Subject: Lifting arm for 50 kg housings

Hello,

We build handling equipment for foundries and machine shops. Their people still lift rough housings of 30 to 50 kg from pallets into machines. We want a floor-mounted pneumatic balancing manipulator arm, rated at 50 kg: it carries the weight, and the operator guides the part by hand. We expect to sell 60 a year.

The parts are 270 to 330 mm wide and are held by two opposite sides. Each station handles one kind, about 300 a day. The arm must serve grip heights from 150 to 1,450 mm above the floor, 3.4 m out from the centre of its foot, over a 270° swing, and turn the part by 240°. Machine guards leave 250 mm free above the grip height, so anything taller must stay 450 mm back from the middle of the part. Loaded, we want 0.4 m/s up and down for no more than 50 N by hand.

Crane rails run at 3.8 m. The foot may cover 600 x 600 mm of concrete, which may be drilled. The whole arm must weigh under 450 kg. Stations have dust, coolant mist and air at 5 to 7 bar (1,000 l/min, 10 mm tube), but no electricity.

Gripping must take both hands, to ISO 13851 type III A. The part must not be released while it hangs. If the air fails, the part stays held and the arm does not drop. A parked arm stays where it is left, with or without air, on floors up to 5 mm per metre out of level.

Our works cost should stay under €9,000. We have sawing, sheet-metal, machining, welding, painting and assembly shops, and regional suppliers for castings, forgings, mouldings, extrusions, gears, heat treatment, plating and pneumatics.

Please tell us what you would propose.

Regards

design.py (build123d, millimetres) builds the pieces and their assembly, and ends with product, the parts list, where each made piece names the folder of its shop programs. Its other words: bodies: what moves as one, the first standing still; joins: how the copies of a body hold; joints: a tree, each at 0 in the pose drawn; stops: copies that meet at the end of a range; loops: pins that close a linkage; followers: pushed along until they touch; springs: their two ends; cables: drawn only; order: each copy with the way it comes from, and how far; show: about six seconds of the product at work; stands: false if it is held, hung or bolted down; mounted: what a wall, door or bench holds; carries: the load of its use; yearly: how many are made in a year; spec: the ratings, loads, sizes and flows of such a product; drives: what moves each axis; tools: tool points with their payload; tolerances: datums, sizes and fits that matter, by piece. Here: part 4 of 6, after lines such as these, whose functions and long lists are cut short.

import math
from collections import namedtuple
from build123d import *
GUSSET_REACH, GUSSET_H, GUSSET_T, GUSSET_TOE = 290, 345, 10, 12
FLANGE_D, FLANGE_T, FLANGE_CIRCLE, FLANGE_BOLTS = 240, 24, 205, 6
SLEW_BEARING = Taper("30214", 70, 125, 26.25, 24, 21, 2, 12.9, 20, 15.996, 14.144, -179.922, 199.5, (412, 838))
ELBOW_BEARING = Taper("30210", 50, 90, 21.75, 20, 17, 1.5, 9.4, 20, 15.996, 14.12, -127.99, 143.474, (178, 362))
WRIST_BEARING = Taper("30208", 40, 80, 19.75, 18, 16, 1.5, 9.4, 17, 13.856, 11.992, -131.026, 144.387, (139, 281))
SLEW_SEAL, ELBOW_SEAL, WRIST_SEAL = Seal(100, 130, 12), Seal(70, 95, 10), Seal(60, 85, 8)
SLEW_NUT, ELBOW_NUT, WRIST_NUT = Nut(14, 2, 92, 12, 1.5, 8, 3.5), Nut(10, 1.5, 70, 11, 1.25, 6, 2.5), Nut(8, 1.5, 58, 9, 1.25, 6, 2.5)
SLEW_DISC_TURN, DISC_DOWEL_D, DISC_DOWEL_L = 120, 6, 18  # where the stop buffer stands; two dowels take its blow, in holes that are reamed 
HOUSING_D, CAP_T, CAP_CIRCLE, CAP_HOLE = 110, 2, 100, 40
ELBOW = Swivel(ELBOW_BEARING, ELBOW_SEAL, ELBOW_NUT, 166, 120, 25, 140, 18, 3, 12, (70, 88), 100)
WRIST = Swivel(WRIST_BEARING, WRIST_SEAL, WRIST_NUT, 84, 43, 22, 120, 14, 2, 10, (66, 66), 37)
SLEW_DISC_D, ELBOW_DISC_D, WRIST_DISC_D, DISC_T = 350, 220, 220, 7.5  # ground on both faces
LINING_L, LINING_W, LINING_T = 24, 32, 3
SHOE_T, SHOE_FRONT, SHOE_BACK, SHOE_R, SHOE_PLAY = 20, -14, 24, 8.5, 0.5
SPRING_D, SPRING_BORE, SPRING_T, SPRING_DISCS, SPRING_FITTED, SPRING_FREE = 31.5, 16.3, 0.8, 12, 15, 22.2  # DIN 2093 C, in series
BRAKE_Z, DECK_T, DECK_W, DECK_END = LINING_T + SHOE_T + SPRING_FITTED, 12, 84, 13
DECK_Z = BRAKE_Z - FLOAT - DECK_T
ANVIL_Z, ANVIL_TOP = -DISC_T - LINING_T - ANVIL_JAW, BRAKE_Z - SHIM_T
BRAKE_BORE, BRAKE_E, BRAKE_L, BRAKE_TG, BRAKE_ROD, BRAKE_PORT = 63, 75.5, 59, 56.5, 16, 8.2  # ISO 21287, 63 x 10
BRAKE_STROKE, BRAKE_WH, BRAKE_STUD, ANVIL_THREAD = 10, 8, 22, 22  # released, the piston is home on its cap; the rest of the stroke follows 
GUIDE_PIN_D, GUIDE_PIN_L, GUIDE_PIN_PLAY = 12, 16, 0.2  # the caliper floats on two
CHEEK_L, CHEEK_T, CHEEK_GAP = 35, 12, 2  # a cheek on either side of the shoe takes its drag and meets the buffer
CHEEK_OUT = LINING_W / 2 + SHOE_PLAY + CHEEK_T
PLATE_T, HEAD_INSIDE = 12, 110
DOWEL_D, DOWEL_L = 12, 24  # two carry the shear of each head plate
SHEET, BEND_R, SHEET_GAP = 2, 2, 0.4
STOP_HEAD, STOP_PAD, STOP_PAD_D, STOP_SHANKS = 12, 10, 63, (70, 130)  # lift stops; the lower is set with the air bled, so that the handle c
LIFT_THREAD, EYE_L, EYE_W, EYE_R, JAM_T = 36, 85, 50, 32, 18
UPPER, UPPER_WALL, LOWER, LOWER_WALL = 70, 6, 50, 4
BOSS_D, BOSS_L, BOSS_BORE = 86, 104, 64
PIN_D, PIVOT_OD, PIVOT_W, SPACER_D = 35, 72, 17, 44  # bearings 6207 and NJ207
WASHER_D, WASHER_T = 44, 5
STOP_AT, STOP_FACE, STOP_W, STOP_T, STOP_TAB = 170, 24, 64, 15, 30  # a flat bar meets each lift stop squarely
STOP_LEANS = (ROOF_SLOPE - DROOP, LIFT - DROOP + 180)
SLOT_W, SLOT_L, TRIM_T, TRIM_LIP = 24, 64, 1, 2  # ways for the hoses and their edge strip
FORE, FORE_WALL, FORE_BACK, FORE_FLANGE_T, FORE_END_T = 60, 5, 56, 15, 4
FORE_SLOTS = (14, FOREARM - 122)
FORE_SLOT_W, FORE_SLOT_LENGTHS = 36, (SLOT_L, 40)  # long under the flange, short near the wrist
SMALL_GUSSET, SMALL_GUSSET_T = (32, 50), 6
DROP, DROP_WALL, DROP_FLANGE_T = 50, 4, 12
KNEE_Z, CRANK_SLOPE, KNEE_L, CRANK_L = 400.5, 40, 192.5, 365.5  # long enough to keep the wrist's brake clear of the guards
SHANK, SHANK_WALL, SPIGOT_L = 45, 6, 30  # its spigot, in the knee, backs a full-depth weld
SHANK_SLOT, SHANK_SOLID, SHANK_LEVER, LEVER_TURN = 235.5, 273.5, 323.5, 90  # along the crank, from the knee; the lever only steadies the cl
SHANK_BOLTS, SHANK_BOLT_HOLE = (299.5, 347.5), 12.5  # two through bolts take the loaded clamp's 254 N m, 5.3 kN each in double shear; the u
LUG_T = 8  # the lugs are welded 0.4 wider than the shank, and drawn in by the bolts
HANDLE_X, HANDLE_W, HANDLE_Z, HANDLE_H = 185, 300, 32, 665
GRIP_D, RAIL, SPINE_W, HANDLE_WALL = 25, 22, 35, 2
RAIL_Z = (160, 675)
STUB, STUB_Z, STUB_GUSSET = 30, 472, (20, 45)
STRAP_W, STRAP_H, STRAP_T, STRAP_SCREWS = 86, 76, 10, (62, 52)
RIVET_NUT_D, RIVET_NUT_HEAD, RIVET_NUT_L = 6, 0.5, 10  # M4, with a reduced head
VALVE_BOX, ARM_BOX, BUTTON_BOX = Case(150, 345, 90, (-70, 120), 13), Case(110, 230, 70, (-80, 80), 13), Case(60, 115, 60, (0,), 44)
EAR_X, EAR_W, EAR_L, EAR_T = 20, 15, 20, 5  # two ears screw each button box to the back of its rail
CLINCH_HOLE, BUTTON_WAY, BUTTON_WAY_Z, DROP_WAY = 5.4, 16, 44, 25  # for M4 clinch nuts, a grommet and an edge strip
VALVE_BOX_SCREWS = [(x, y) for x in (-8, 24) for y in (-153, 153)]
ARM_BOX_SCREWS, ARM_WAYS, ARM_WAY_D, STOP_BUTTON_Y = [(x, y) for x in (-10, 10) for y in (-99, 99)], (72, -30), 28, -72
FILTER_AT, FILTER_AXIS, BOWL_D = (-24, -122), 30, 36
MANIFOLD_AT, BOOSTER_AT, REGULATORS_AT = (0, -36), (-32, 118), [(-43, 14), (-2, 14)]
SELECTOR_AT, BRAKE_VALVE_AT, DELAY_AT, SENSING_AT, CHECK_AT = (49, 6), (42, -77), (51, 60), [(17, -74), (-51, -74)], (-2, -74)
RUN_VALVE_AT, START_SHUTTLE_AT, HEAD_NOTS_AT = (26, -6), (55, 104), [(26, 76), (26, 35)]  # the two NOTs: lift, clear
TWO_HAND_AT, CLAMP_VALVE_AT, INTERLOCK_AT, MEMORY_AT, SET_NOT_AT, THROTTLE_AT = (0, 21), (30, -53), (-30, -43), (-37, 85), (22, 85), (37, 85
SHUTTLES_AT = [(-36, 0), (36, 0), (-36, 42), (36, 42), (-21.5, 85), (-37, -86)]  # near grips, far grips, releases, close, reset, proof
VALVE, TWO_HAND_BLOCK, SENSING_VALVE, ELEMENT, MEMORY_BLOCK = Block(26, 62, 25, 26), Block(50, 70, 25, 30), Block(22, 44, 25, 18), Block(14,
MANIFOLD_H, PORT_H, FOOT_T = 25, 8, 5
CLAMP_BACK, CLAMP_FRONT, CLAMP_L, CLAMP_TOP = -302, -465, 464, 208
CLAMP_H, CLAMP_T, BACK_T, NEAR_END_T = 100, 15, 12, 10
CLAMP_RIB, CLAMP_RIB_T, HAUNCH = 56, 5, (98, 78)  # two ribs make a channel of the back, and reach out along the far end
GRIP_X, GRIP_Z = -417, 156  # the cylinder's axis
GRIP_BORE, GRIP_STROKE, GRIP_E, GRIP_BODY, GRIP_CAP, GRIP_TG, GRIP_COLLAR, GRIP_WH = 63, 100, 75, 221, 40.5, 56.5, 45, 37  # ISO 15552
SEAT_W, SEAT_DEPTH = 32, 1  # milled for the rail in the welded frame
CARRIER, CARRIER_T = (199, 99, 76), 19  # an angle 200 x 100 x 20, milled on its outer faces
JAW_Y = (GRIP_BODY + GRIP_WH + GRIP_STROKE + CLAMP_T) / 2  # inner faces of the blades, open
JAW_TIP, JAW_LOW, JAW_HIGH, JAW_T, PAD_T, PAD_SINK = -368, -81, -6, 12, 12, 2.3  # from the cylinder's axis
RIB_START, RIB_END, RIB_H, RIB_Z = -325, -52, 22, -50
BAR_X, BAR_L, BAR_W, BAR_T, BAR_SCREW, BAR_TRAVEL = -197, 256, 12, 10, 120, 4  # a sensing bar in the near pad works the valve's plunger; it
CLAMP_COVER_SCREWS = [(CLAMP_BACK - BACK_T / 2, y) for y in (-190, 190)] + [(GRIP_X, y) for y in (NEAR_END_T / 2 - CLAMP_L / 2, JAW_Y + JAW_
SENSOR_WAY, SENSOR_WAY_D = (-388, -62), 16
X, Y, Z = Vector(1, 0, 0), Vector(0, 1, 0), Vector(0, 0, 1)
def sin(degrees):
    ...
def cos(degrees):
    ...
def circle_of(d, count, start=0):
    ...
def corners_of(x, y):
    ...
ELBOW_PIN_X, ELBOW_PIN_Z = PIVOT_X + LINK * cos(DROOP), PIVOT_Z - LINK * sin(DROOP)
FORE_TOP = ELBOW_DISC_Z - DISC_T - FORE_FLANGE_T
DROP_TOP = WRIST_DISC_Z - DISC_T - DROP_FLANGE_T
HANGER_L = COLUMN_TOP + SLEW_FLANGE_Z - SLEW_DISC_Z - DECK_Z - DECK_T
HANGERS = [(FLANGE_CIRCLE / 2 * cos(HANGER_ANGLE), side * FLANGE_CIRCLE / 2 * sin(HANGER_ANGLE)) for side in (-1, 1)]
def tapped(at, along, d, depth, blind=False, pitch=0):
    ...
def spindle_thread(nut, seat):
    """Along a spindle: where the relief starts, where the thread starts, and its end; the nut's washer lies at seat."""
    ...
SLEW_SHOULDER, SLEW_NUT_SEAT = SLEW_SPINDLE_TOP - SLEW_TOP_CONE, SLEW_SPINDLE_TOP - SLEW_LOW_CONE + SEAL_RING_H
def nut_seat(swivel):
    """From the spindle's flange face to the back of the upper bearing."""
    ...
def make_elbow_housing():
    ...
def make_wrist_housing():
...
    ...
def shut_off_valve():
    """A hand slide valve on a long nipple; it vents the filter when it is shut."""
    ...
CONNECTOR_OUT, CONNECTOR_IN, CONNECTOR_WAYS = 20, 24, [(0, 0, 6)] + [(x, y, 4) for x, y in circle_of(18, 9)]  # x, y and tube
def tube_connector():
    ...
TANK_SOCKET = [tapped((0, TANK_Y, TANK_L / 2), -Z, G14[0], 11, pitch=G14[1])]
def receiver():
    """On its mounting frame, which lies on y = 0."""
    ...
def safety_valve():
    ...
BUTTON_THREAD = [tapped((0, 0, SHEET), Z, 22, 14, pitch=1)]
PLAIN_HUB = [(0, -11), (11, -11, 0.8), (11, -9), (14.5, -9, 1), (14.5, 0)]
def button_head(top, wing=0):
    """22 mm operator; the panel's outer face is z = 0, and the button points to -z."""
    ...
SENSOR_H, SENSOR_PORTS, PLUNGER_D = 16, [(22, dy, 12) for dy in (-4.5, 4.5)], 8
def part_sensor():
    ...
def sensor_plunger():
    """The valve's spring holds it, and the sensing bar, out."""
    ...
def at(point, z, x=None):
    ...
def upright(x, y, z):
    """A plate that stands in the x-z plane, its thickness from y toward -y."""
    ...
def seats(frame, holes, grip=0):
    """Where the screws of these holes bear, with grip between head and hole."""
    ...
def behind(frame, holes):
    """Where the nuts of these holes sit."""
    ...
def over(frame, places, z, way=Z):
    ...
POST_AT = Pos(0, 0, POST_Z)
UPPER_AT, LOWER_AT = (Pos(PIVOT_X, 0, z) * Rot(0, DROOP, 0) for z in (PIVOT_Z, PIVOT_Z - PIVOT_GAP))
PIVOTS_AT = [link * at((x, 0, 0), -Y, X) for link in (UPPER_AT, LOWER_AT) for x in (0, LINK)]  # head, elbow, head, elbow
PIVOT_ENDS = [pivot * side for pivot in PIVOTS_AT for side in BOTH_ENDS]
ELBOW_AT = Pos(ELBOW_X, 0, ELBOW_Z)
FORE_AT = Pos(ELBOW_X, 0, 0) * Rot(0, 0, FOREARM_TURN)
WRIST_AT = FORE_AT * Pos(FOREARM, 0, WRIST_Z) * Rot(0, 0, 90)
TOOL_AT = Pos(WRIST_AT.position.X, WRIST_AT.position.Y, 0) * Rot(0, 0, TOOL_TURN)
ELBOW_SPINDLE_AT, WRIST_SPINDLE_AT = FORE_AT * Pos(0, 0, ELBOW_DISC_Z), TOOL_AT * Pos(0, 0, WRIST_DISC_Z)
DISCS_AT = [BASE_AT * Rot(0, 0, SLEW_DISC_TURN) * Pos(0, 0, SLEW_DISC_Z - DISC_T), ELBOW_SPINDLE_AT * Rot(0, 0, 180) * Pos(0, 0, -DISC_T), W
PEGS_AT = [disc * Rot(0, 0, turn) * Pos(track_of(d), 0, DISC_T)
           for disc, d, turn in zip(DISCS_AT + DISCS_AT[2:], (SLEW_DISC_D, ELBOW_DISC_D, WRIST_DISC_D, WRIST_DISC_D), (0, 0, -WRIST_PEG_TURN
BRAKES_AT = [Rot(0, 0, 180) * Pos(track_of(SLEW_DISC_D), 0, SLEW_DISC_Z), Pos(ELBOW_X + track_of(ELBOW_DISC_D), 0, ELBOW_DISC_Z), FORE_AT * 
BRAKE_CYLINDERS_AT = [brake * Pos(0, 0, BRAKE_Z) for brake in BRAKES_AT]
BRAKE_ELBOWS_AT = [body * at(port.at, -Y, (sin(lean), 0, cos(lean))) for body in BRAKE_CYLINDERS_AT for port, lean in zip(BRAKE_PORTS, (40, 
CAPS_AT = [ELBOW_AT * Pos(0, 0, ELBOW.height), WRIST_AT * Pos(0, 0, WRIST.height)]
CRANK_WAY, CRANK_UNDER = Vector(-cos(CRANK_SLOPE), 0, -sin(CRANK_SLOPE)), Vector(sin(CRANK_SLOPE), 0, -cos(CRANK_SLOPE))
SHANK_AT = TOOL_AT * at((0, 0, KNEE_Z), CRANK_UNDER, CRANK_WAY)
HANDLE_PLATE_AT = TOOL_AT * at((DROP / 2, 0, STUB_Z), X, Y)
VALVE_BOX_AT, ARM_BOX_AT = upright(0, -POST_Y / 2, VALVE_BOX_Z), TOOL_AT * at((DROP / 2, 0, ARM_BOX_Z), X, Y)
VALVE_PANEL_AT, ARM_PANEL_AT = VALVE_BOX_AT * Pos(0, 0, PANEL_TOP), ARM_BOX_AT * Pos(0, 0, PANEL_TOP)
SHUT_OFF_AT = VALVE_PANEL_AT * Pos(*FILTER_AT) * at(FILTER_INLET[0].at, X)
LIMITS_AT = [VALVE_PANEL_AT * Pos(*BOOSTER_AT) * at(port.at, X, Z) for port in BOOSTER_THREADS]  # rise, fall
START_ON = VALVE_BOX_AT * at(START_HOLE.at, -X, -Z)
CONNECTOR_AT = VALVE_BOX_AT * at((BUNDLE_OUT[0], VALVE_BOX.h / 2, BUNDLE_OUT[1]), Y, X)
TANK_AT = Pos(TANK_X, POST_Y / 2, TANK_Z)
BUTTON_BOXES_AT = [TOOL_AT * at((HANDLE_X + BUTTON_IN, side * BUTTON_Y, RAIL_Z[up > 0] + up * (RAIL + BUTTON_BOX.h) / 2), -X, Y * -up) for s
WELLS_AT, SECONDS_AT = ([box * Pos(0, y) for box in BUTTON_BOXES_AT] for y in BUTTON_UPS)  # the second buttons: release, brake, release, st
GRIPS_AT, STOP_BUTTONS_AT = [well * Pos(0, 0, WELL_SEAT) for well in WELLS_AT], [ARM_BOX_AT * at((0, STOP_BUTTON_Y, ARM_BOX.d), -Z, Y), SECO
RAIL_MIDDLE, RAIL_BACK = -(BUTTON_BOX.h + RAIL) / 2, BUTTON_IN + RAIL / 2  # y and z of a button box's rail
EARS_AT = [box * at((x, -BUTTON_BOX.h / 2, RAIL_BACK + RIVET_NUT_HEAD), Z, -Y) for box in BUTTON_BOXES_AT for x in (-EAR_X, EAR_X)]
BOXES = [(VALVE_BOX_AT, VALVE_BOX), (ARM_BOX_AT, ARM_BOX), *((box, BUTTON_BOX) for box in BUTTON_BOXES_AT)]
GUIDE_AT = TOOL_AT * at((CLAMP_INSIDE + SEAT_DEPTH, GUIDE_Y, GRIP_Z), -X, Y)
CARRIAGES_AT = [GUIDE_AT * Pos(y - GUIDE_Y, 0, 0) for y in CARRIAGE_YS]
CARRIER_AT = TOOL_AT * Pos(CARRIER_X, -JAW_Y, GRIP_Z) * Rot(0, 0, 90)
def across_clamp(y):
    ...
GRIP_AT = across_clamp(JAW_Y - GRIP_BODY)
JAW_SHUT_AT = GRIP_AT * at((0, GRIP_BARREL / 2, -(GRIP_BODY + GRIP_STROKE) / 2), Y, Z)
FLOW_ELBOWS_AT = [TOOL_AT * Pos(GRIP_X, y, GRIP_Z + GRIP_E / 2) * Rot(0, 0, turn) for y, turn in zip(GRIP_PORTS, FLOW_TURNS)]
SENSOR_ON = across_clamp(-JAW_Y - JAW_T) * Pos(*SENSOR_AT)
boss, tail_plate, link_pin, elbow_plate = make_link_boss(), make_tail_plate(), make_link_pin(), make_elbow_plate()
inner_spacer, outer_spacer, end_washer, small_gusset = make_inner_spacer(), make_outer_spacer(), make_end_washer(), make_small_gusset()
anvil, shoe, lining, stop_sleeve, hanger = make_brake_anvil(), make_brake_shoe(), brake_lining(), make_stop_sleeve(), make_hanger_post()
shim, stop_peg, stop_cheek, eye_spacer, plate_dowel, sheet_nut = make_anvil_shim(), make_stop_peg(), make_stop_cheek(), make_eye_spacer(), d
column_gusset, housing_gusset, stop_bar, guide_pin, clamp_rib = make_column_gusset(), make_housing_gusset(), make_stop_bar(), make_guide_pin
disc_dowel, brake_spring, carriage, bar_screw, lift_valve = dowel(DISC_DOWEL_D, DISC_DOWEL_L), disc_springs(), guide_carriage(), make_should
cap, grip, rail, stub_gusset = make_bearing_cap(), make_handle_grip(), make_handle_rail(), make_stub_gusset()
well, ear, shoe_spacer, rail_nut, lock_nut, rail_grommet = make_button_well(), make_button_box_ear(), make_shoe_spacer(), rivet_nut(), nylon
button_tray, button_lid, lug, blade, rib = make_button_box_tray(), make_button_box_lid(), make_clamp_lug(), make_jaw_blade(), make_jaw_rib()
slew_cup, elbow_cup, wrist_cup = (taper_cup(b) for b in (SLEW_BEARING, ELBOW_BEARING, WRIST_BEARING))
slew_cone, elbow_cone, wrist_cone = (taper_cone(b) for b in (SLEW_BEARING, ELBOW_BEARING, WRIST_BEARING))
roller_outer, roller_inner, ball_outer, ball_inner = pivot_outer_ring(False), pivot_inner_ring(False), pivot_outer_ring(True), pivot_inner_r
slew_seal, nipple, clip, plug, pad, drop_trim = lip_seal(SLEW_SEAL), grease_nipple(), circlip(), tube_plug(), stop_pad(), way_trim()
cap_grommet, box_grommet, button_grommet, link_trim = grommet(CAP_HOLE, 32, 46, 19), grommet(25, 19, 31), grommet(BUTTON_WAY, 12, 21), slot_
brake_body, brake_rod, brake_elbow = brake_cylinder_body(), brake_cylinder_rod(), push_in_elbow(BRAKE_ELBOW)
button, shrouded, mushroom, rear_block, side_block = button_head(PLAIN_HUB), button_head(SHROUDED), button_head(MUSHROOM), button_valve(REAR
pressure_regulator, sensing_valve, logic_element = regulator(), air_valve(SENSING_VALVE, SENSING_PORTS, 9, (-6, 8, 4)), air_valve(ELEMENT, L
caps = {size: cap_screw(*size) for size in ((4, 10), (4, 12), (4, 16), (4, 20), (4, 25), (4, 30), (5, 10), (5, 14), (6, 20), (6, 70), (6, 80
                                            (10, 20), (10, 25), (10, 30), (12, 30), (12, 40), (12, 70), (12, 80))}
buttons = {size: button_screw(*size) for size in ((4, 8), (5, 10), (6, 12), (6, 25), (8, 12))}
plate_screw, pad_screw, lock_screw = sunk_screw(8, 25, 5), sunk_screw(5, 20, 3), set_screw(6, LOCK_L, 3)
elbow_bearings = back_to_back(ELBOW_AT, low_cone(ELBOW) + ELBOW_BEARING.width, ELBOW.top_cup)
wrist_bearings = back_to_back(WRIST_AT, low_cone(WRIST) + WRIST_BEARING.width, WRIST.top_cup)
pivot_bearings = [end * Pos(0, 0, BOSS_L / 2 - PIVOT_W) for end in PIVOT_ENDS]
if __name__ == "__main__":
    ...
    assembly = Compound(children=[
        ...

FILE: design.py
        *[UPPER_AT * upright(0, y, 0) * tail_plate for y in (-UPPER / 2, UPPER / 2 + PLATE_T)],  # Tail plate
        *[UPPER_AT * Pos(-STOP_AT, 0, 0) * Rot(0, lean, 0) * Pos(0, 0, STOP_FACE - STOP_T) * stop_bar for lean in STOP_LEANS],  # Stop bar
        *[place * roller_outer for place in pivot_bearings[:4]],  # Roller bearing outer ring
        *[place * roller_inner for place in pivot_bearings[:4]],  # Roller bearing inner ring
        *[place * ball_outer for place in pivot_bearings[4:]],  # Ball bearing outer ring
        *[place * ball_inner for place in pivot_bearings[4:]],  # Ball bearing inner ring
        *[pivot * link_pin for pivot in PIVOTS_AT],  # Link pin
        *[pivot * Pos(0, 0, PIVOT_W - BOSS_L / 2) * inner_spacer for pivot in PIVOTS_AT],  # Inner spacer
        *[end * Pos(0, 0, BOSS_L / 2) * outer_spacer for end in PIVOT_ENDS],  # Outer spacer
        *[end * Pos(0, 0, HEAD_INSIDE / 2 + PLATE_T) * end_washer for end in PIVOT_ENDS],  # End washer
        *[end * Pos(0, 0, HEAD_INSIDE / 2 + PLATE_T + WASHER_T) * caps[10, 25] for end in PIVOT_ENDS],  # Pin screw

        *[upright(ELBOW_PIN_X, y, ELBOW_PIN_Z) * elbow_plate for y in (-HEAD_INSIDE / 2, HEAD_INSIDE / 2 + PLATE_T)],  # Elbow plate
        ELBOW_AT * make_elbow_housing(),  # Elbow housing-1
        *[place * elbow_cup for place in elbow_bearings],  # Elbow bearing outer ring
        *[place * elbow_cone for place in elbow_bearings],  # Elbow bearing inner ring
        ELBOW_AT * lip_seal(ELBOW_SEAL),  # Elbow seal-1
        ELBOW_SPINDLE_AT * make_elbow_spindle(),  # Elbow spindle-1
        ELBOW_SPINDLE_AT * Pos(0, 0, nut_seat(ELBOW)) * tab_washer(ELBOW_NUT),  # Elbow tab washer-1
        ELBOW_SPINDLE_AT * Pos(0, 0, nut_seat(ELBOW) + ELBOW_NUT.washer) * slotted_nut(ELBOW_NUT),  # Elbow locknut-1
        DISCS_AT[1] * make_elbow_disc(),  # Elbow disc-1
        *[place * cap for place in CAPS_AT],  # Bearing cap
        *[place * buttons[4, 8] for top in CAPS_AT for place in over(top, circle_of(CAP_CIRCLE, 4, 45), CAP_T)],  # Cap screw
        *[place * Pos(0, 0, CAP_T) * cap_grommet for place in CAPS_AT],  # Cap grommet

        FORE_AT * Pos(0, 0, FORE_TOP - FORE / 2) * make_forearm(),  # Forearm-1
        FORE_AT * Pos(FORE_SLOTS[1], 0, FORE_TOP - FORE_WALL) * slot_trim(FORE_SLOT_LENGTHS[1], FORE_SLOT_W, FORE_WALL),  # Forearm slot trim-1
        FORE_AT * at((-FORE_BACK, 0, FORE_TOP - FORE / 2), -X, Y) * make_forearm_end(),  # Forearm end-1
        FORE_AT * Pos(0, 0, FORE_TOP) * make_forearm_flange(),  # Forearm flange-1
        *[FORE_AT * Rot(0, 0, turn) * at((FORE / 2, -SMALL_GUSSET_T / 2, FORE_TOP), Y, X) * small_gusset for turn in (-90, 90)],  # Small gusset
        *[place * caps[12, 40] for place in over(FORE_AT, corners_of(*ELBOW.screws), FORE_TOP, -Z)],  # Forearm screw
        WRIST_AT * make_wrist_housing(),  # Wrist housing-1
        *[place * wrist_cup for place in wrist_bearings],  # Wrist bearing outer ring
        *[place * wrist_cone for place in wrist_bearings],  # Wrist bearing inner ring
        WRIST_AT * lip_seal(WRIST_SEAL),  # Wrist seal-1
        WRIST_SPINDLE_AT * make_wrist_spindle(),  # Wrist spindle-1
        WRIST_SPINDLE_AT * Pos(0, 0, nut_seat(WRIST)) * tab_washer(WRIST_NUT),  # Wrist tab washer-1
        WRIST_SPINDLE_AT * Pos(0, 0, nut_seat(WRIST) + WRIST_NUT.washer) * slotted_nut(WRIST_NUT),  # Wrist locknut-1
        DISCS_AT[2] * make_wrist_disc(),  # Wrist disc-1

        BRAKES_AT[0] * Pos(0, 0, DECK_Z) * make_slew_brake_bracket(),  # Slew brake bracket-1
        BRAKES_AT[1] * Pos(0, 0, DECK_Z) * make_elbow_brake_bracket(),  # Elbow brake bracket-1
        BRAKES_AT[2] * Pos(0, 0, DECK_Z) * make_wrist_brake_bracket(),  # Wrist brake bracket-1
        *[place * hanger for place in over(POST_AT, HANGERS, -2 * FLANGE_T - HANGER_L)],  # Hanger post
        *[place * caps[12, 70] for place in over(POST_AT, HANGERS, 0)],  # Hanger screw
        *[brake * Pos(DECK_END - CHEEK_L / 2, side * (CHEEK_OUT - CHEEK_T / 2), CHEEK_GAP) * stop_cheek for brake in BRAKES_AT for side in (-1, 1)],  # Stop cheek
        *[brake * anvil for brake in BRAKES_AT],  # Brake anvil
        *[brake * Pos(0, 0, ANVIL_TOP) * shim for brake in BRAKES_AT],  # Anvil shim
        *[brake * Pos(0, 0, LINING_T) * shoe for brake in BRAKES_AT],  # Brake shoe
        *[brake * Pos(0, 0, z) * lining for z in (0, -DISC_T - LINING_T) for brake in BRAKES_AT],  # Brake lining
        *[brake * Pos(0, 0, LINING_T + SHOE_T) * shoe_spacer for brake in BRAKES_AT],  # Shoe spacer
        *[brake * Pos(0, 0, LINING_T + SHOE_T) * brake_spring for brake in BRAKES_AT],  # Brake spring
        *[place * guide_pin for body in BRAKE_CYLINDERS_AT for place in over(body, INNER_BRAKE_SCREWS, -GUIDE_PIN_L)],  # Guide pin
        *[place * brake_body for place in BRAKE_CYLINDERS_AT],  # Brake cylinder body
        *[place * brake_rod for place in BRAKE_CYLINDERS_AT],  # Brake cylinder rod
        *[place * caps[6, 70] for body in BRAKE_CYLINDERS_AT for place in over(body, INNER_BRAKE_SCREWS, BRAKE_L)],  # Brake cylinder screw
        *[place * caps[6, 80] for body in BRAKE_CYLINDERS_AT for place in over(body, OUTER_BRAKE_SCREWS, BRAKE_L)],  # Anvil screw
        *[place * brake_elbow for place in BRAKE_ELBOWS_AT],  # Brake fitting
        PEGS_AT[0] * make_slew_stop_peg(),  # Slew stop peg-1
        *[peg * stop_peg for peg in PEGS_AT[1:]],  # Stop peg
        *[peg * at((0, 0, -DISC_T), -Z) * caps[10, 20] for peg in PEGS_AT],  # Peg screw
        PEGS_AT[0] * make_slew_stop_sleeve(),  # Slew stop sleeve-1
        *[peg * stop_sleeve for peg in PEGS_AT[1:]],  # Stop sleeve

        TOOL_AT * Pos(0, 0, DROP_TOP) * make_drop_flange(),  # Drop flange-1
        TOOL_AT * Pos(0, 0, KNEE_Z) * make_drop_tube(),  # Drop tube-1
        *[TOOL_AT * Rot(0, 0, 90 * k) * at((DROP / 2, -SMALL_GUSSET_T / 2, DROP_TOP), Y, X) * small_gusset for k in range(4)],  # Small gusset
        *[place * caps[10, 30] for place in over(TOOL_AT, corners_of(*WRIST.screws), DROP_TOP, -Z)],  # Drop arm screw
        TOOL_AT * at((0, 0, KNEE_Z), CRANK_WAY, CRANK_UNDER) * make_knee(),  # Knee-1
        *[place * drop_trim for place in seats(TOOL_AT * Pos(0, 0, KNEE_Z), DROP_HOLES[:2])],  # Drop tube trim
        SHANK_AT * make_shank(),  # Shank-1
        SHANK_AT * make_shank_end(),  # Shank end-1
        SHANK_AT * Pos(SHANK_SLOT, 0, -SHANK / 2) * slot_trim(SLOT_L, SHANK_SLOT_W, SHANK_WALL),  # Shank slot trim-1

        HANDLE_PLATE_AT * make_handle_plate(),  # Handle plate-1
        TOOL_AT * at((-DROP / 2, 0, STUB_Z), -X, Y) * make_strap_plate(),  # Strap plate-1
        *[place * caps[8, 70] for place in over(HANDLE_PLATE_AT, corners_of(*STRAP_SCREWS), -DROP - STRAP_T, -Z)],  # Strap screw
        HANDLE_PLATE_AT * Pos(0, 0, STRAP_T) * make_handle_stub(),  # Handle stub-1
        *[HANDLE_PLATE_AT * Rot(0, 0, turn) * upright(STUB / 2, FORE_END_T / 2, STRAP_T) * stub_gusset for turn in (90, -90)],  # Stub gusset
        TOOL_AT * at((HANDLE_X - RAIL / 2, -FORE_END_T / 2, STUB_Z - STUB / 2), Y, -Z) * stub_gusset,  # Stub gusset-3
        TOOL_AT * Pos(HANDLE_X, 0, RAIL_Z[0] + RAIL / 2) * make_handle_spine(),  # Handle spine-1
        *[TOOL_AT * at((HANDLE_X, 0, z), way, Y * way.Z) * rail for z, way in zip(RAIL_Z[::-1], (Z, -Z))],  # Handle rail
        *[TOOL_AT * Pos(HANDLE_X, side * HANDLE_W / 2, HANDLE_Z) * grip for side in (-1, 1)],  # Handle grip
        *[TOOL_AT * at((HANDLE_X, side * HANDLE_W / 2, z), way) * plug for z, way in ((HANDLE_Z + HANDLE_H, Z), (HANDLE_Z, -Z)) for side in (-1, 1)],  # Tube plug
        *[box * button_tray for box in BUTTON_BOXES_AT],  # Button box tray
        *[box * button_lid for box in BUTTON_BOXES_AT],  # Button box lid
        *[place * well for place in WELLS_AT],  # Button well
        *[place * ear for place in EARS_AT],  # Button box ear
        *[seats(place, EAR_HOLES)[0] * caps[4, 16] for place in EARS_AT],  # Button box screw
        *[seats(place, EAR_HOLES, -EAR_T - RIVET_NUT_HEAD)[0] * rail_nut for place in EARS_AT],  # Button box nut
        *[box * Pos(0, RAIL_MIDDLE, RAIL_BACK) * rail_grommet for box in BUTTON_BOXES_AT],  # Rail grommet
        *[box * at((0, -BUTTON_BOX.h / 2, BUTTON_WAY_Z), -Y) * button_grommet for box in BUTTON_BOXES_AT],  # Button grommet
        *[place * button for place in GRIPS_AT + [START_ON]],  # Push button
        *[place * shrouded for place in SECONDS_AT[::2]],  # Release button
        SECONDS_AT[1] * button_head(PLAIN_HUB, 24),  # Brake switch-1
        *[place * mushroom for place in STOP_BUTTONS_AT],  # Stop button
        *[place * side_block for place in GRIPS_AT],  # Grip valve
        *[place * rear_block for place in SECONDS_AT[:3]],  # Button valve
        STOP_BUTTONS_AT[0] * side_block,  # Stop valve-1
        STOP_BUTTONS_AT[1] * rear_block,  # Low stop valve-1
        START_ON * side_block,  # Start valve-1

        VALVE_BOX_AT * make_valve_box_tray(),  # Valve box tray-1
        VALVE_BOX_AT * make_valve_box_lid(),  # Valve box lid-1
        VALVE_BOX_AT * Pos(0, 0, SHEET) * make_head_valve_plate(),  # Head valve plate-1
        ARM_BOX_AT * make_arm_box_tray(),  # Arm box tray-1
        ARM_BOX_AT * make_arm_box_lid(),  # Arm box lid-1
        ARM_BOX_AT * Pos(0, 0, SHEET) * make_arm_valve_plate(),  # Arm valve plate-1
        *[place * caps[5, 14] for place in over(VALVE_PANEL_AT, VALVE_BOX_SCREWS, 0)],  # Valve box screw
        *[place * caps[4, 12] for place in over(ARM_PANEL_AT, ARM_BOX_SCREWS, 0)],  # Arm box screw
        *[place * buttons[4, 8] for box, case in BOXES for place in seats(box, tab_holes(case), SHEET + SHEET_GAP)],  # Lid screw
        *[place * sheet_nut for box, case in BOXES for place in behind(box, tab_holes(case))],  # Lid nut
        VALVE_PANEL_AT * Pos(*FILTER_AT) * filter_regulator(),  # Filter regulator-1
        SHUT_OFF_AT * shut_off_valve(),  # Shut off valve-1
        VALVE_PANEL_AT * Pos(*MANIFOLD_AT) * manifold(),  # Manifold-1
        *[VALVE_PANEL_AT * Pos(*place) * pressure_regulator for place in REGULATORS_AT],  # Precision regulator
        VALVE_PANEL_AT * Pos(*BOOSTER_AT) * booster(),  # Volume booster-1
        LIMITS_AT[0] * limit_valve(ported=True),  # Rise limit valve-1
        LIMITS_AT[1] * limit_valve(ported=False),  # Fall limit valve-1
        VALVE_PANEL_AT * Pos(*SELECTOR_AT) * air_valve(VALVE, SELECTOR_PORTS, 10),  # Selector valve-1
        VALVE_PANEL_AT * Pos(*BRAKE_VALVE_AT) * air_valve(VALVE, BRAKE_VALVE_PORTS, 10),  # Brake valve-1
        *[VALVE_PANEL_AT * Pos(*place) * sensing_valve for place in SENSING_AT],  # Sensing valve
        VALVE_PANEL_AT * Pos(*DELAY_AT) * sensing_valve,  # Delay valve-1
        VALVE_PANEL_AT * Pos(*RUN_VALVE_AT) * logic_element,  # Run valve-1
        VALVE_PANEL_AT * Pos(*CHECK_AT) * air_valve(ELEMENT, IN_LINE_PORTS, 9),  # Check valve-1
        ARM_PANEL_AT * Pos(*TWO_HAND_AT) * air_valve(TWO_HAND_BLOCK, TWO_HAND_PORTS, 8),  # Two hand valve-1
        ARM_PANEL_AT * Pos(*CLAMP_VALVE_AT) * air_valve(VALVE, valve_ports(5), 10),  # Clamp valve-1
        ARM_PANEL_AT * Pos(*INTERLOCK_AT) * sensing_valve,  # Interlock valve-1
        ARM_PANEL_AT * Pos(*MEMORY_AT) * air_valve(MEMORY_BLOCK, MEMORY_PORTS, 7.6),  # Memory valve-1
        *[place * logic_element for place in over(ARM_PANEL_AT, SHUTTLES_AT, 0) + over(VALVE_PANEL_AT, [START_SHUTTLE_AT], 0)],  # Shuttle valve
        *[place * logic_element for place in over(VALVE_PANEL_AT, HEAD_NOTS_AT, 0) + over(ARM_PANEL_AT, [SET_NOT_AT], 0)],  # Not element
        ARM_PANEL_AT * Pos(*THROTTLE_AT) * air_valve(ELEMENT, IN_LINE_PORTS, 9, (0, 5, 12)),  # Throttle valve-1
        *[place * caps[4, 30] for place in over(VALVE_PANEL_AT, HEAD_LONG_SCREWS, VALVE.h) + over(ARM_PANEL_AT, ARM_LONG_SCREWS, VALVE.h)],  # Valve screw

        *[place * caps[4, 20] for place in over(VALVE_PANEL_AT, HEAD_ELEMENT_SCREWS, ELEMENT.h) + over(ARM_PANEL_AT, ARM_ELEMENT_SCREWS, ELEMENT.h)],  # Element screw
        *[place * caps[4, 10] for place in over(VALVE_PANEL_AT, HEAD_SHORT_SCREWS, FOOT_T)],  # Foot screw
        CONNECTOR_AT * tube_connector(),  # Tube connector-1
        CONNECTOR_AT * Pos(0, 0, -SHEET - 4) * hex_nut(30, 36, 4),  # Connector nut-1
        *[VALVE_BOX_AT * at((x, end * VALVE_BOX.h / 2, z), Y * end) * box_grommet for end, (x, z) in BOX_WAYS],  # Box grommet
        TANK_AT * receiver(),  # Air receiver-1
        TANK_AT * Pos(TANK_SOCKET[0].at) * safety_valve(),  # Safety valve-1
        *[place * caps[5, 10] for place in seats(POST_AT, POST_HOLES[4:], FOOT_T)],  # Receiver screw

        TOOL_AT * Pos(CLAMP_BACK, 0, CLAMP_TOP) * make_clamp_back(),  # Clamp back-1
        across_clamp(JAW_Y + JAW_T + CLAMP_T) * make_clamp_end(),  # Clamp end-1
        across_clamp(NEAR_END_T - CLAMP_L / 2) * make_near_clamp_end(),  # Near clamp end-1
        *[TOOL_AT * Pos(CLAMP_INSIDE, 0, z) * clamp_rib for z in (CLAMP_TOP - CLAMP_H, CLAMP_TOP - CLAMP_RIB_T)],  # Clamp rib
        *[TOOL_AT * upright(CLAMP_BACK, y, CLAMP_TOP) * lug for y in (-SHANK / 2, SHANK / 2 + LUG_T)],  # Clamp lug
        SHANK_AT * at((SHANK_BOLTS[0], -SHANK / 2 - LUG_T, 0), -Y) * caps[12, 80],  # Upper clamp bolt-1
        SHANK_AT * at((SHANK_BOLTS[1], -SHANK / 2 - LUG_T, 0), -Y) * caps[12, 80],  # Clamp bolt-1
        *[SHANK_AT * at((along, SHANK / 2 + LUG_T, 0), Y) * lock_nut for along in SHANK_BOLTS],  # Clamp nut
        SHANK_AT * at((SHANK_LEVER, -SHANK / 2 - LUG_T, 0), -Y, (-cos(LEVER_TURN), 0, sin(LEVER_TURN))) * clamping_lever(),  # Clamping lever-1
        TOOL_AT * make_clamp_cover(),  # Clamp cover-1
        *[place * buttons[5, 10] for place in over(TOOL_AT, CLAMP_COVER_SCREWS, CLAMP_TOP + SHEET)],  # Clamp cover screw
        TOOL_AT * Pos(*SENSOR_WAY, CLAMP_TOP + SHEET) * grommet(SENSOR_WAY_D, 12, 21),  # Sensor grommet-1
        GUIDE_AT * guide_rail(),  # Guide rail-1
        *[place * carriage for place in CARRIAGES_AT],  # Guide carriage
        *[place * caps[6, 20] for place in seats(GUIDE_AT, RAIL_THREADS, BACK_T - SEAT_DEPTH)],  # Rail screw
        CARRIER_AT * make_jaw_carrier(),  # Jaw carrier-1
        *[place * buttons[6, 25] for frame in CARRIAGES_AT for place in seats(frame, CARRIAGE_HOLES, CARRIER_T)],  # Carriage screw
        GRIP_AT * clamp_cylinder_body(),  # Clamp cylinder body-1
        GRIP_AT * Pos(0, 0, GRIP_STROKE) * clamp_cylinder_rod(),  # Clamp cylinder rod-1
        JAW_SHUT_AT * jaw_shut_valve(),  # Jaw shut valve-1
        across_clamp(CLAMP_T - JAW_Y) * sleeve(sleeve_profile(30, 17, ROD_WASHER_T, 0.1)),  # Rod washer-1
        across_clamp(CLAMP_T - ROD_WASHER_T - JAW_Y) * make_sleeve_nut(),  # Sleeve nut-1
        across_clamp(-JAW_Y) * ball_seat(),  # Ball seat-1
        FLOW_ELBOWS_AT[0] * push_in_elbow(FLOW_ELBOW),  # Flow control-1
        FLOW_ELBOWS_AT[1] * push_in_elbow(CLAMP_CHECK),  # Clamp check valve-1
        *[across_clamp(y) * blade for y in (-JAW_Y, JAW_Y + JAW_T)],  # Jaw blade
        *[TOOL_AT * at((GRIP_X, side * (JAW_Y + JAW_T), GRIP_Z + RIB_Z - side * GUSSET_T / 2), Z * side, X) * rib for side in (-1, 1)],  # Jaw rib
        across_clamp(PAD_T - JAW_Y) * make_near_pad(),  # Near pad-1
        across_clamp(JAW_Y) * make_far_pad(),  # Far pad-1
        *[place * pad_screw for y, face in ((PAD_T - JAW_Y, -1), (JAW_Y, 1)) for place in seats(across_clamp(y), pad_holes(face), -PAD_SINK)],  # Pad screw
        *[place * caps[8, 25] for place in over(across_clamp(-JAW_Y), corners_of(GRIP_TG, GRIP_TG), JAW_T)],  # Near jaw screw
        *[place * caps[8, 40] for place in seats(GRIP_AT, GRIP_CAP_HOLES, JAW_T + CLAMP_T)],  # Far jaw screw
        SENSOR_ON * part_sensor(),  # Part present valve-1
        SENSOR_ON * sensor_plunger(),  # Part present plunger-1
        across_clamp(BAR_TRAVEL + BAR_T - JAW_Y) * make_sensing_bar(),  # Sensing bar-1
        *[place * bar_screw for place in over(across_clamp(-JAW_Y), BAR_SCREWS, -BAR_TRAVEL)],  # Bar screw
        *[place * caps[4, 25] for place in over(across_clamp(-JAW_Y - JAW_T), SENSOR_SCREWS, SENSOR_H)],  # Sensor screw
    ])


# ================================================================ the product
def some(name, *numbers):
    return [f"{name}-{k}" for k in numbers]


def run(name, first, last):
    return some(name, *range(first, last + 1))


def one(*names):
    return [f"{name}-1" for name in names]


def point(frame, x=0, y=0, z=0):
    return [round(v, 3) for v in (frame * Pos(x, y, z)).position]


def way(frame, direction):
    return [round(v, 6) for v in (frame * Pos(direction)).position - frame.position]


def threads(holes):
    return [{"male": False, "d": h.d, "pitch": h.pitch, "from": list(h.at), "to": list(Vector(h.at) + Vector(h.along) * h.depth)} for h in holes if h.pitch]


def male(d, pitch, start, end):
    return [{"male": True, "d": d, "pitch": pitch, "from": [0, 0, start], "to": [0, 0, end]}]


def female(d, pitch, length):
    return threads([tapped((0, 0, 0), Z, d, length, pitch=pitch)])


YELLOW, ZINC, BLACK = "#e3c100 paint", "zinc steel", "blackened steel"
S235, S355, DC01, C45, CRMO, FREE, ALU = "mild steel S235", "structural steel S355", "steel DC01", "steel C45", "alloy steel 42CrMo4", "free-cutting steel 11SMnPb30", "aluminium 6061-T6"
MADE = [
    (S235, YELLOW, ["Base plate", "Base gusset", "Column flange", "Column gusset", "Housing gusset", "Post flange", "Post gusset", "Floor block", "Roof bar", "Tie bar", "Forearm end", "Small gusset",
                    "Handle plate", "Strap plate", "Handle stub", "Stub gusset", "Handle spine", "Handle rail", "Handle grip", "Clamp back", "Clamp rib", "Clamp end", "Near clamp end", "Clamp lug"]),
    (S355, YELLOW, ["Column", "Slew housing", "Housing flange", "Spindle flange", "Post", "Cylinder bracket", "Near head plate", "Far head plate", "Upper link", "Lower link", "Link boss", "Tail plate", "Stop bar", "Elbow plate", "Elbow housing",
                    "Forearm", "Forearm flange", "Wrist housing", "Drop flange", "Drop tube", "Knee", "Shank", "Shank end", "Slew brake bracket", "Elbow brake bracket", "Wrist brake bracket", "Hanger post", "Stop cheek"]),
    (DC01, YELLOW, ["Hood strip", "Hood cheek", "Near jacket", "Far jacket", "Bearing cap", "Valve box tray", "Valve box lid", "Arm box tray", "Arm box lid", "Button box tray", "Button box lid", "Clamp cover"]),
    (CRMO, YELLOW, ["Slew spindle", "Foot pin"]),
    (C45, ZINC, ["Wrist spindle"]),
    (C45, BLACK, ["Seal ring"]),
    (CRMO, "ground steel", ["Link pin", "Tail pin"]),
    (CRMO, ZINC, ["Elbow spindle", "Outer spacer"]),
    (S355, BLACK, ["Inner spacer"]),
    (FREE, ZINC, ["End washer", "Eye spacer", "Guide pin", "Sleeve nut"]),
    (DC01, ZINC, ["Anvil shim"]),
    (S355, ZINC, ["Slew disc", "Elbow disc", "Wrist disc", "Stop peg", "Slew stop peg", "Brake shoe", "Jaw carrier", "Jaw blade", "Jaw rib"]),
    (ALU, "aluminium", ["Brake anvil", "Head valve plate", "Arm valve plate", "Sensing bar"]),
    ("TPU", "black plastic", ["Stop sleeve", "Slew stop sleeve"]),
    ("TPU", "#b9b59c plastic", ["Near pad", "Far pad"]),
    (S235, YELLOW, ["Button well", "Button box ear"]),
    (FREE, BLACK, ["Shoe spacer"]),
]
PLANNED_THREADS = {"Floor block": threads(FLOOR_HOLES), "Roof bar": threads(ROOF_HOLES),
                   **{f"{joint} spindle": male(bearing.bore, nut.pitch, *spindle_thread(nut, seat)[1:])
                      for joint, bearing, nut, seat in (("Slew", SLEW_BEARING, SLEW_NUT, SLEW_NUT_SEAT), ("Elbow", ELBOW_BEARING, ELBOW_NUT, nut_seat(ELBOW)), ("Wrist", WRIST_BEARING, WRIST_NUT, nut_seat(WRIST)))}}
# Cap screws are class 12.9 and bolts 8.8. All screws in tapped holes, the flange nuts and the sleeve nut get medium thread locker.
SCREWS = {
    "Levelling screw": "ISO4026 M16x20", "Disc screw": "ISO4762 M6x20", "Flange bolt": "ISO4017 M16x65", "Flange nut": "ISO4032 M16", "Floor screw": "ISO4762 M12x30", "Head plate screw": "ISO10642 M8x25",
    "Stop nut": "ISO4035 M20", "Hood screw": "ISO7380 M6x12", "Jacket screw": "ISO7380 M8x12", "Pin screw": "ISO4762 M10x25", "Cap screw": "ISO7380 M4x8", "Forearm screw": "ISO4762 M12x40",
    "Hanger screw": "ISO4762 M12x70", "Pin lock screw": "ISO4026 M6x12", "Brake cylinder screw": "ISO4762 M6x70", "Anvil screw": "ISO4762 M6x80", "Drop arm screw": "ISO4762 M10x30", "Strap screw": "ISO4762 M8x70",
    "Button box screw": "ISO4762 M4x16", "Valve box screw": "ISO4762 M5x14", "Arm box screw": "ISO4762 M4x12", "Lid screw": "ISO7380 M4x8", "Valve screw": "ISO4762 M4x30", "Foot screw": "ISO4762 M4x10",
    "Receiver screw": "ISO4762 M5x10", "Clamp bolt": "ISO4762 M12x80", "Clamp nut": "ISO7040 M12", "Clamp cover screw": "ISO7380 M5x10", "Rail screw": "ISO4762 M6x20", "Carriage screw": "ISO7380 M6x25",
    "Rod washer": "ISO7089 M16", "Peg screw": "ISO4762 M10x20", "Element screw": "ISO4762 M4x20", "Pad screw": "ISO10642 M5x20", "Near jaw screw": "ISO4762 M8x25", "Far jaw screw": "ISO4762 M8x40", "Sensor screw": "ISO4762 M4x25",
}


def unit(name, material, finish, grams, thread_list=None, **more):
    return {"bought": name, "material": material, "finish": finish, "grams": grams, **({"threads": thread_list} if thread_list else {}), **more}


def swivel_units(joint, bearing, seal, nut, nut_grams):
    name = f"taper roller bearing {bearing.name}, {bearing.bore} x {bearing.od} x {bearing.width}"
    return {f"{joint} bearing outer ring": unit(name, "bearing steel 100Cr6", "ground steel", bearing.grams[0]),
            f"{joint} bearing inner ring": unit(name, "bearing steel 100Cr6", "ground steel", bearing.grams[1]),
            f"{joint} seal": unit(f"rotary shaft seal {seal.d} x {seal.od} x {seal.width}, type A, nbr", "rubber", "black rubber", seal.od * seal.width // 14),
            f"{joint} locknut": unit(f"slotted locknut DIN 981 KM{nut.size}, M{bearing.bore} x {nut.pitch}", "steel", BLACK, nut_grams, female(bearing.bore, nut.pitch, nut.width)),
            f"{joint} tab washer": unit(f"tab washer DIN 5406 MB{nut.size}", "steel", ZINC, nut_grams // 8)}


# The lift cylinder is a balancer's, 145 shorter between its pins than one to ISO 15552, which the head has no room for.
LIFT_CYLINDER = "short-built balancer air cylinder 200 x 250, 583 between pins when shut, rear eye, side-tapped caps, magnetic piston, low-friction seals, 18100 N pull at 6 bar"
BRAKE_CYLINDER = "compact air cylinder 63 x 10, outside thread M12 x 1.25, 1870 N at 6 bar"
CLAMP_CYLINDER = "ISO air cylinder 63 x 100, magnetic piston, 1870 N at 6 bar"
CIRCLIP = "shaft circlip DIN 471 30 x 1.5, groove 28.6 x 1.6"
GUIDE = "profile rail 25, tapped from below, 340 long, with two long carriages of 32.7 kN"
PART_PRESENT = "3/2 plunger air valve, 1 to switch and 4 of travel, 4 mm tube, 8 bar"
SENSING = "adjustable pressure sequence valve, 3/2, normally shut, 0.5 to 8 bar, 4 mm tube"
OPERATED = "3/2 air valve for 22 mm operators, normally {}, {} ports, 4 mm tube, 8 bar"
EXCESS_FLOW = "excess-flow valve G1/4, shuts at 750 l/min to a bleed of 120 l/min, opens again by itself, {}, 10 bar"
MAGNETIC = "3/2 air valve worked by a piston's magnet, normally shut, 4 mm tube, 8 bar, {}"
ROLLERS, BALLS = "cylindrical roller bearing NJ207, 35 x 72 x 17", "sealed ball bearing 6207-2RS, 35 x 72 x 17"
LOWER_STOP, UPPER_STOP = (f"stop bolt M20 x {length} with a 63 mm pad of polyurethane, 90 Shore A" for length in STOP_SHANKS)
UNITS = {
    **swivel_units("Slew", SLEW_BEARING, SLEW_SEAL, SLEW_NUT, 240), **swivel_units("Elbow", ELBOW_BEARING, ELBOW_SEAL, ELBOW_NUT, 140), **swivel_units("Wrist", WRIST_BEARING, WRIST_SEAL, WRIST_NUT, 85),
    "Roller bearing outer ring": unit(ROLLERS, "bearing steel 100Cr6", "ground steel", 140), "Roller bearing inner ring": unit(ROLLERS, "bearing steel 100Cr6", "ground steel", 160),
    "Ball bearing outer ring": unit(BALLS, "bearing steel 100Cr6", "ground steel", 140), "Ball bearing inner ring": unit(BALLS, "bearing steel 100Cr6", "ground steel", 150),
    "Plate dowel": {"bought": f"ISO2338 {DOWEL_D}x{DOWEL_L}", "finish": YELLOW}, "Disc dowel": {"bought": f"ISO2338 {DISC_DOWEL_D}x{DISC_DOWEL_L}", "finish": "ground steel"},
    "Lid nut": {"bought": "CLINCH M4", "finish": ZINC}, "Upper clamp bolt": {"bought": SCREWS["Clamp bolt"], "finish": YELLOW},
    "Button box nut": unit("blind rivet nut M4, reduced head, sheet 0.5-3, steel", "zinc steel", ZINC, 1.1, threads([tapped((0, 0, -5.5), -Z, 4, RIVET_NUT_L - 5.5)])),
    "Grease nipple": unit("grease nipple M6, DIN 71412 A, straight", "zinc steel", ZINC, 3.1, male(6, 1, 0, -5.5)),
    "Lower stop bolt": unit(LOWER_STOP, "steel", ZINC, 350, male(20, 2.5, 0, -STOP_SHANKS[0])), "Lower stop pad": unit(LOWER_STOP, "polyurethane rubber", "black rubber", 37),
    "Upper stop bolt": unit(UPPER_STOP, "steel", ZINC, 490, male(20, 2.5, 0, -STOP_SHANKS[1])), "Upper stop pad": unit(UPPER_STOP, "polyurethane rubber", "black rubber", 37),
    "Lift cylinder barrel": unit(LIFT_CYLINDER, "aluminium", "anodised aluminium", 12500, threads(LIFT_PORTS + LIFT_TAPPINGS + LIFT_JACKET_HOLES)),
    "Lift cylinder rod": unit(LIFT_CYLINDER, "chromed steel C45", "chrome", 6000, male(LIFT_THREAD, 2, LIFT_SHOULDER, LIFT_SHOULDER + 66)),
    "Rod eye": unit("short rod eye of the balancer cylinder, M36 x 2, 85 long, plain bearing of bore 30", "steel", ZINC, 1700, threads(EYE_THREAD)),
    "Rod jam nut": unit("thin nut ISO 8675 M36 x 2", "steel", ZINC, 220, female(LIFT_THREAD, 2, JAM_T)),
    "Tail circlip": unit(CIRCLIP, "spring steel", "blackened spring steel", 3), "Foot circlip": unit(CIRCLIP, "spring steel", YELLOW, 3),
    "Link slot trim": unit("rubber edge protection strip for a 6 mm wall, cut to length", "rubber", "black rubber", 3, flexible=True),
    "Forearm slot trim": unit("rubber edge protection strip for a 5 mm wall, cut to length", "rubber", "black rubber", 3, flexible=True),
    "Shank slot trim": unit("rubber edge protection strip for a 6 mm wall, cut to length", "rubber", "black rubber", 3, flexible=True),
    "Drop tube trim": unit("rubber edge protection strip for a 4 mm wall, cut to length", "rubber", "black rubber", 1, flexible=True),
    "Holding valve": unit("2/2 blocking valve, air-piloted, shut both ways by its spring, G3/4 stud, G1/2 port, 13 mm bore, 10 bar", "brass", "nickel", 260, male(*G34, 0, -14) + threads(HOLDING_PORT)),
    "Hose fitting": unit("straight push-in fitting G1/2, 14 mm tube, 10 bar", "brass", "nickel", 45, male(*G12, 0, -9)),
    "Silencer": unit("sintered filter silencer G1/2", "sintered bronze", "brass", 45, male(*G12, 0, -10)),
    "Cap grommet": unit("rubber grommet for a 40 mm hole, 40 x 32, 2 mm panel, closed by a skin", "rubber", "black rubber", 6, flexible=True),
    "Box grommet": unit("rubber grommet for a 25 mm hole, 25 x 19, 2 mm panel", "rubber", "black rubber", 3, flexible=True),
    "Rail grommet": unit("rubber grommet for a 12 mm hole, 12 x 9, 2 mm panel", "rubber", "black rubber", 1, flexible=True),
    "Button grommet": unit("rubber grommet for a 16 mm hole, 16 x 12, 2 mm panel", "rubber", "black rubber", 2, flexible=True),
    "Sensor grommet": unit("rubber grommet for a 16 mm hole, 16 x 12, 2 mm panel", "rubber", "black rubber", 2, flexible=True),
    "Brake cylinder body": unit(BRAKE_CYLINDER, "aluminium", "aluminium", 680, threads(BRAKE_PORTS)),
    "Brake cylinder rod": unit(BRAKE_CYLINDER, "stainless steel", "stainless steel", 160, male(12, 1.25, BRAKE_SHOULDER, BRAKE_SHOULDER - BRAKE_STUD)),
    "Brake lining": unit("moulded friction lining 32 x 24 x 3, friction 0.4 on steel", "moulded friction material", "#4a3524 plastic", 5),
    "Brake spring": unit(f"stack of {SPRING_DISCS} disc springs DIN 2093 C, 31.5 x 16.3 x 0.8, in series, free length {SPRING_FREE}, 620 N as fitted", "spring steel", "blackened spring steel", 43),
    "Brake fitting": unit("push-in elbow G1/8, 6 mm tube, swivelling, 10 bar", "brass", "nickel", 13, male(*G18, 0, -BRAKE_ELBOW.stud)),
    "Tube plug": unit("tube end plug for tube dia. 25 x 1-2.5", "polyethylene", "#e3c100 plastic", 3, flexible=True),
    "Push button": unit("push-button operator for a 22 mm hole", "plastic", "black plastic", 18, male(22, 1, 0, 14)),
    "Release button": unit("push-button operator for a 22 mm hole, with a full guard collar", "plastic", "black plastic", 24, male(22, 1, 0, 14)),
    "Brake switch": unit("two-position selector operator for a 22 mm hole", "plastic", "black plastic", 20, male(22, 1, 0, 14)),
    "Stop button": unit("latching mushroom operator for a 22 mm hole", "plastic", "#b01c14 plastic", 30, male(22, 1, 0, 14)),
    **{name: unit(OPERATED.format(*kind), "plastic", "black plastic", 35, threads(BUTTON_THREAD))
       for name, *kind in (("Button valve", "shut", "rear"), ("Grip valve", "shut", "side"), ("Start valve", "shut", "side"), ("Stop valve", "open", "side"), ("Low stop valve", "open", "rear"))},
    "Filter regulator": unit("air filter-regulator G1/4 with gauge, 5 micron, 0.5 to 8.5 bar", "aluminium", "dark grey paint", 320, threads(FILTER_INLET)),
    "Shut off valve": unit("3/2 hand slide valve G1/4 on a long nipple, 10 mm tube, 10 bar", "brass", "nickel", 120, male(*G14, 0, -9)),
    "Manifold": unit("air manifold, 6 push-in ports, 10 bar", "aluminium", "anodised aluminium", 140),
    "Precision regulator": unit("precision air regulator 0.1 to 8 bar, relieving, push-in ports", "aluminium", "grey paint", 150),
    "Volume booster": unit("air volume booster 1:1, relieving, 1800 l/min, G1/4 supply and exhaust, gauge port, 14 mm outlet", "aluminium", "grey paint", 520, threads(BOOSTER_THREADS)),
    "Rise limit valve": unit(EXCESS_FLOW.format("10 mm tube"), "aluminium", "anodised aluminium", 40, male(*G14, 0, -LIMIT_STUD)),
    "Fall limit valve": unit(EXCESS_FLOW.format("sintered exhaust"), "aluminium", "anodised aluminium", 40, male(*G14, 0, -LIMIT_STUD)),
    "Selector valve": unit("double air-piloted 3/2 valve for two inlet pressures, detented in both positions, push-in ports, 8 bar", "aluminium", "aluminium", 100),
    "Memory valve": unit("double air-piloted 5/2 memory valve, detented in both positions, 4 mm tube, 8 bar", "plastic", "black plastic", 30),
    "Run valve": unit("air-piloted 3/2 logic valve, normally shut, 4 mm tube, 8 bar", "plastic", "black plastic", 15),
    "Delay valve": unit("pneumatic on-delay valve, 3/2, normally shut, 0.25 to 5 s, 4 mm tube, 8 bar", "aluminium", "aluminium", 70),
    "Low position valve": unit(MAGNETIC.format("with a clamp for a 16 mm tie rod"), "aluminium", "black plastic", 40),
    "Jaw shut valve": unit(MAGNETIC.format("with a clamp for the sensor slot"), "plastic", "black plastic", 12),
    "Brake valve": unit("air-piloted 5/2 valve, spring return, push-in ports, 8 bar", "aluminium", "aluminium", 100),
    "Sensing valve": unit(SENSING, "aluminium", "aluminium", 70), "Interlock valve": unit(SENSING, "aluminium", "aluminium", 70),
    "Set down valve": unit("adjustable pressure threshold valve, 3/2, normally open, sensing through its G1/8 stud, 0.5 to 8 bar, 4 mm tube", "brass", "nickel", 55, male(*G18, 0, -TAPPING_STUD)),
    "Sink valve": unit("2/2 blocking valve, air-piloted, shut by its spring, with throttle and hand button, G1/8 stud, 6 mm tube, 10 bar", "brass", "nickel", 60, male(*G18, 0, -TAPPING_STUD)),
    "Check valve": unit("non-return valve, 6 mm tube, 10 bar", "plastic", "black plastic", 15),
    "Throttle valve": unit("one-way flow control valve, 6 mm tube, 10 bar", "plastic", "black plastic", 20),
    "Shuttle valve": unit("shuttle valve, the OR element, 4 mm tube, 8 bar", "plastic", "black plastic", 12),
    "Not element": unit("pneumatic NOT element, 4 mm tube, 8 bar", "plastic", "black plastic", 15),
    "Two hand valve": unit("pneumatic two-hand control block to ISO 13851 type IIIA, 4 mm tube, 8 bar", "aluminium", "aluminium", 200),
    "Clamp valve": unit("double air-piloted 5/3 valve, sprung to a closed centre, push-in ports, 8 bar", "aluminium", "aluminium", 100),
    "Tube connector": unit("bulkhead multi-tube connector M30 x 1.5, 10 ways, 10 bar", "plastic", "black plastic", 60, male(30, 1.5, 0, -CONNECTOR_IN)),
    "Connector nut": unit("hex lock nut M30x1.5, 36 across flats, 4 high", "brass", "nickel", 14, female(30, 1.5, 4)),
    "Air receiver": unit("air receiver 3 litres with mounting frame, 11 bar", "aluminium", YELLOW, 1600, threads(TANK_SOCKET)),
    "Safety valve": unit("spring-loaded safety relief valve G1/4 with lifting knob, set to 8 bar", "brass", "brass", 45, male(*G14, 0, -9)),
    "Clamping lever": unit("adjustable clamping lever M10 x 20, lever 78 mm, zinc", "zinc die casting", "chrome", 130, male(10, 1.5, 0, -20)),
    "Guide rail": unit(GUIDE, "bearing steel", "ground steel", 1140, threads(RAIL_THREADS)), "Guide carriage": unit(GUIDE, "bearing steel", "ground steel", 690, threads(CARRIAGE_HOLES)),
    "Clamp cylinder body": unit(CLAMP_CYLINDER, "aluminium", "anodised aluminium", 1630, threads(GRIP_PORT_HOLES + GRIP_CAP_HOLES)),
    "Clamp cylinder rod": unit(CLAMP_CYLINDER, "chromed steel C45", "chrome", 670, male(16, 1.5, GRIP_WH, GRIP_WH + 32)),
    "Flow control": unit("one-way flow control elbow G3/8, long stem, 6 mm tube, 10 bar", "brass", "dark grey plastic", 70, male(*G38, 0, -FLOW_ELBOW.stud)),
    "Clamp check valve": unit("pilot-operated check valve G3/8, long stem, 6 mm tube, 4 mm pilot, 10 bar", "brass", "dark grey plastic", 85, male(*G38, 0, -CLAMP_CHECK.stud)),
    "Ball seat": unit("spherical washer and conical seat DIN 6319 C and D, 21", "case-hardened steel", BLACK, 50),
    "Bar screw": unit("shoulder screw 6 x 16, M5, ISO 7379, 12.9", "alloy steel 12.9", BLACK, 7.3, male(SHOULDER_SCREW_M, SHOULDER_SCREW_PITCH, -SHOULDER_SCREW_NECKW, -SHOULDER_SCREW_B)),
    "Part present valve": unit(PART_PRESENT, "aluminium", "aluminium", 42), "Part present plunger": unit(PART_PRESENT, "stainless steel", "stainless steel", 9),
}


def on_pivots(*pivots):
    """What is clamped to the pins of these pivots."""
    ends = [2 * p - k for p in pivots for k in (1, 0)]
    rings = [f"Roller bearing inner ring-{e}" if e < 5 else f"Ball bearing inner ring-{e - 4}" for e in ends]
    return some("Link pin", *pivots) + some("Inner spacer", *pivots) + some("Outer spacer", *ends) + some("End washer", *ends) + some("Pin screw", *ends) + rings


def two(name, k):
    return some(name, 2 * k - 1, 2 * k)


def caliper(k):
    return (some("Brake anvil", k) + some("Anvil shim", k) + some("Brake lining", k + 3) + some("Brake cylinder body", k) + some("Brake spring", k)
            + two("Brake cylinder screw", k) + two("Anvil screw", k) + two("Guide pin", k) + two("Brake fitting", k))


PEG_SCREWS, PEGS, BUFFERS = run("Peg screw", 1, 4), one("Slew stop peg") + run("Stop peg", 1, 3), one("Slew stop sleeve") + run("Stop sleeve", 1, 3)


def on_disc(copies, k):
    """Those of one disc; the third, the wrist's, has two pegs."""
    return copies[k - 1:k + (k > 2)]


def turning_with(joint):
    return one(f"{joint} spindle", f"{joint} tab washer", f"{joint} locknut") + run(f"{joint} bearing inner ring", 1, 2)


def hanging_from(joint, k):
    return turning_with(joint) + one(f"{joint} disc") + on_disc(PEG_SCREWS, k) + on_disc(PEGS, k) + on_disc(BUFFERS, k)


def housed(joint, k):
    return (one(f"{joint} housing", f"{joint} seal", f"{joint} brake bracket") + run(f"{joint} bearing outer ring", 1, 2) + some("Grease nipple", k)
            + some("Bearing cap", k - 1) + some("Cap grommet", k - 1) + run("Cap screw", 4 * k - 7, 4 * k - 4) + two("Stop cheek", k))


def split_run(name, first, second):
    """The copies of a screw in the valve box, and those in the arm box."""
    return run(name, 1, len(first)), run(name, len(first) + 1, len(first) + len(second))


(HEAD_VALVE_COPIES, ARM_VALVE_COPIES), (HEAD_ELEMENT_COPIES, ARM_ELEMENT_COPIES) = split_run("Valve screw", HEAD_LONG_SCREWS, ARM_LONG_SCREWS), split_run("Element screw", HEAD_ELEMENT_SCREWS, ARM_ELEMENT_SCREWS)
HEAD_VALVES = one("Manifold", "Selector valve", "Brake valve", "Delay valve", "Run valve", "Check valve") + run("Sensing valve", 1, 2) + run("Precision regulator", 1, 2) + run("Not element", 1, 2) + ["Shuttle valve-7"]
ARM_VALVES = one("Two hand valve", "Clamp valve", "Interlock valve", "Memory valve", "Throttle valve") + run("Shuttle valve", 1, 6) + ["Not element-3"]
BODIES = {
    "base": one("Base plate"),
    "head": turning_with("Slew") + on_pivots(1, 3) + two("Stop cheek", 1) + run("Flange bolt", 7, 12) + run("Flange nut", 7, 12) + run("Post gusset", 1, 4) + run("Cylinder bracket", 1, 2) + run("Floor screw", 1, 10)
    + run("Head plate screw", 1, 8) + run("Stop nut", 1, 2) + run("Hood cheek", 1, 2) + run("Hood screw", 1, 4) + run("Foot circlip", 1, 2) + run("Hanger post", 1, 2) + run("Plate dowel", 1, 4) + run("Pin lock screw", 3, 4) + run("Hanger screw", 1, 2)
    + run("Valve box screw", 1, 4) + run("Lid screw", 1, 4) + run("Lid nut", 1, 4) + run("Foot screw", 1, 8) + run("Box grommet", 1, 3) + run("Receiver screw", 1, 4)
    + HEAD_VALVES + HEAD_VALVE_COPIES + HEAD_ELEMENT_COPIES + ["Push button-5"]
    + one("Spindle flange", "Seal ring", "Post flange", "Post", "Floor block", "Near head plate", "Far head plate", "Roof bar", "Tie bar", "Lower stop bolt", "Lower stop pad", "Upper stop bolt", "Upper stop pad", "Hood strip", "Foot pin",
          "Slew brake bracket", "Valve box tray", "Valve box lid", "Head valve plate", "Filter regulator", "Shut off valve", "Volume booster", "Rise limit valve", "Fall limit valve", "Start valve", "Tube connector",
          "Connector nut", "Air receiver", "Safety valve"),
    "upper link": one("Upper link", "Tail pin") + run("Stop bar", 1, 2) + run("Link boss", 1, 2) + run("Tail plate", 1, 2) + run("Roller bearing outer ring", 1, 4) + run("Tail circlip", 1, 2) + run("Link slot trim", 1, 2)
    + run("Eye spacer", 1, 2) + run("Pin lock screw", 1, 2),
    "lower link": one("Lower link") + run("Link boss", 3, 4) + run("Ball bearing outer ring", 1, 4),
    "cylinder": one("Lift cylinder barrel", "Hose fitting", "Silencer", "Near jacket", "Far jacket", "Set down valve", "Sink valve", "Low position valve") + run("Holding valve", 1, 2) + run("Jacket screw", 1, 4),
    "piston": one("Lift cylinder rod", "Rod eye", "Rod jam nut"),
    "elbow block": run("Elbow plate", 1, 2) + on_pivots(2, 4) + housed("Elbow", 2),
    "forearm": one("Forearm", "Forearm end", "Forearm flange", "Forearm slot trim") + run("Small gusset", 1, 2) + run("Forearm screw", 1, 4) + hanging_from("Elbow", 2) + housed("Wrist", 3),
    "drop arm": hanging_from("Wrist", 3) + run("Small gusset", 3, 6) + run("Drop arm screw", 1, 4) + run("Strap screw", 1, 4) + run("Stub gusset", 1, 3) + run("Handle rail", 1, 2) + run("Handle grip", 1, 2)
    + run("Tube plug", 1, 4) + run("Button box tray", 1, 4) + run("Button box lid", 1, 4) + run("Button box screw", 1, 8) + run("Button well", 1, 4) + run("Button box ear", 1, 8) + run("Rail grommet", 1, 4)
    + run("Push button", 1, 4) + run("Release button", 1, 2) + run("Stop button", 1, 2) + run("Grip valve", 1, 4) + run("Button valve", 1, 3) + one("Stop valve", "Low stop valve")
    + ARM_VALVES + ARM_VALVE_COPIES + ARM_ELEMENT_COPIES + run("Arm box screw", 1, 4) + one("Upper clamp bolt", "Clamp bolt") + run("Clamp nut", 1, 2)
    + run("Lid nut", 5, 16) + run("Button box nut", 1, 8) + run("Button grommet", 1, 4) + run("Drop tube trim", 1, 2) + one("Shank end", "Shank slot trim", "Sensor grommet")
    + run("Lid screw", 5, 16) + run("Clamp rib", 1, 2) + run("Clamp lug", 1, 2) + run("Clamp cover screw", 1, 4) + run("Rail screw", 1, 6)
    + run("Pad screw", 9, 16) + run("Far jaw screw", 1, 4) + ["Jaw blade-2", "Jaw rib-2"]
    + one("Drop flange", "Drop tube", "Knee", "Shank", "Handle plate", "Strap plate", "Handle stub", "Handle spine", "Brake switch", "Arm box tray", "Arm box lid", "Arm valve plate",
          "Clamp back", "Clamp end", "Near clamp end", "Flow control", "Clamp check valve", "Jaw shut valve", "Clamping lever", "Clamp cover", "Guide rail", "Clamp cylinder body", "Far pad"),
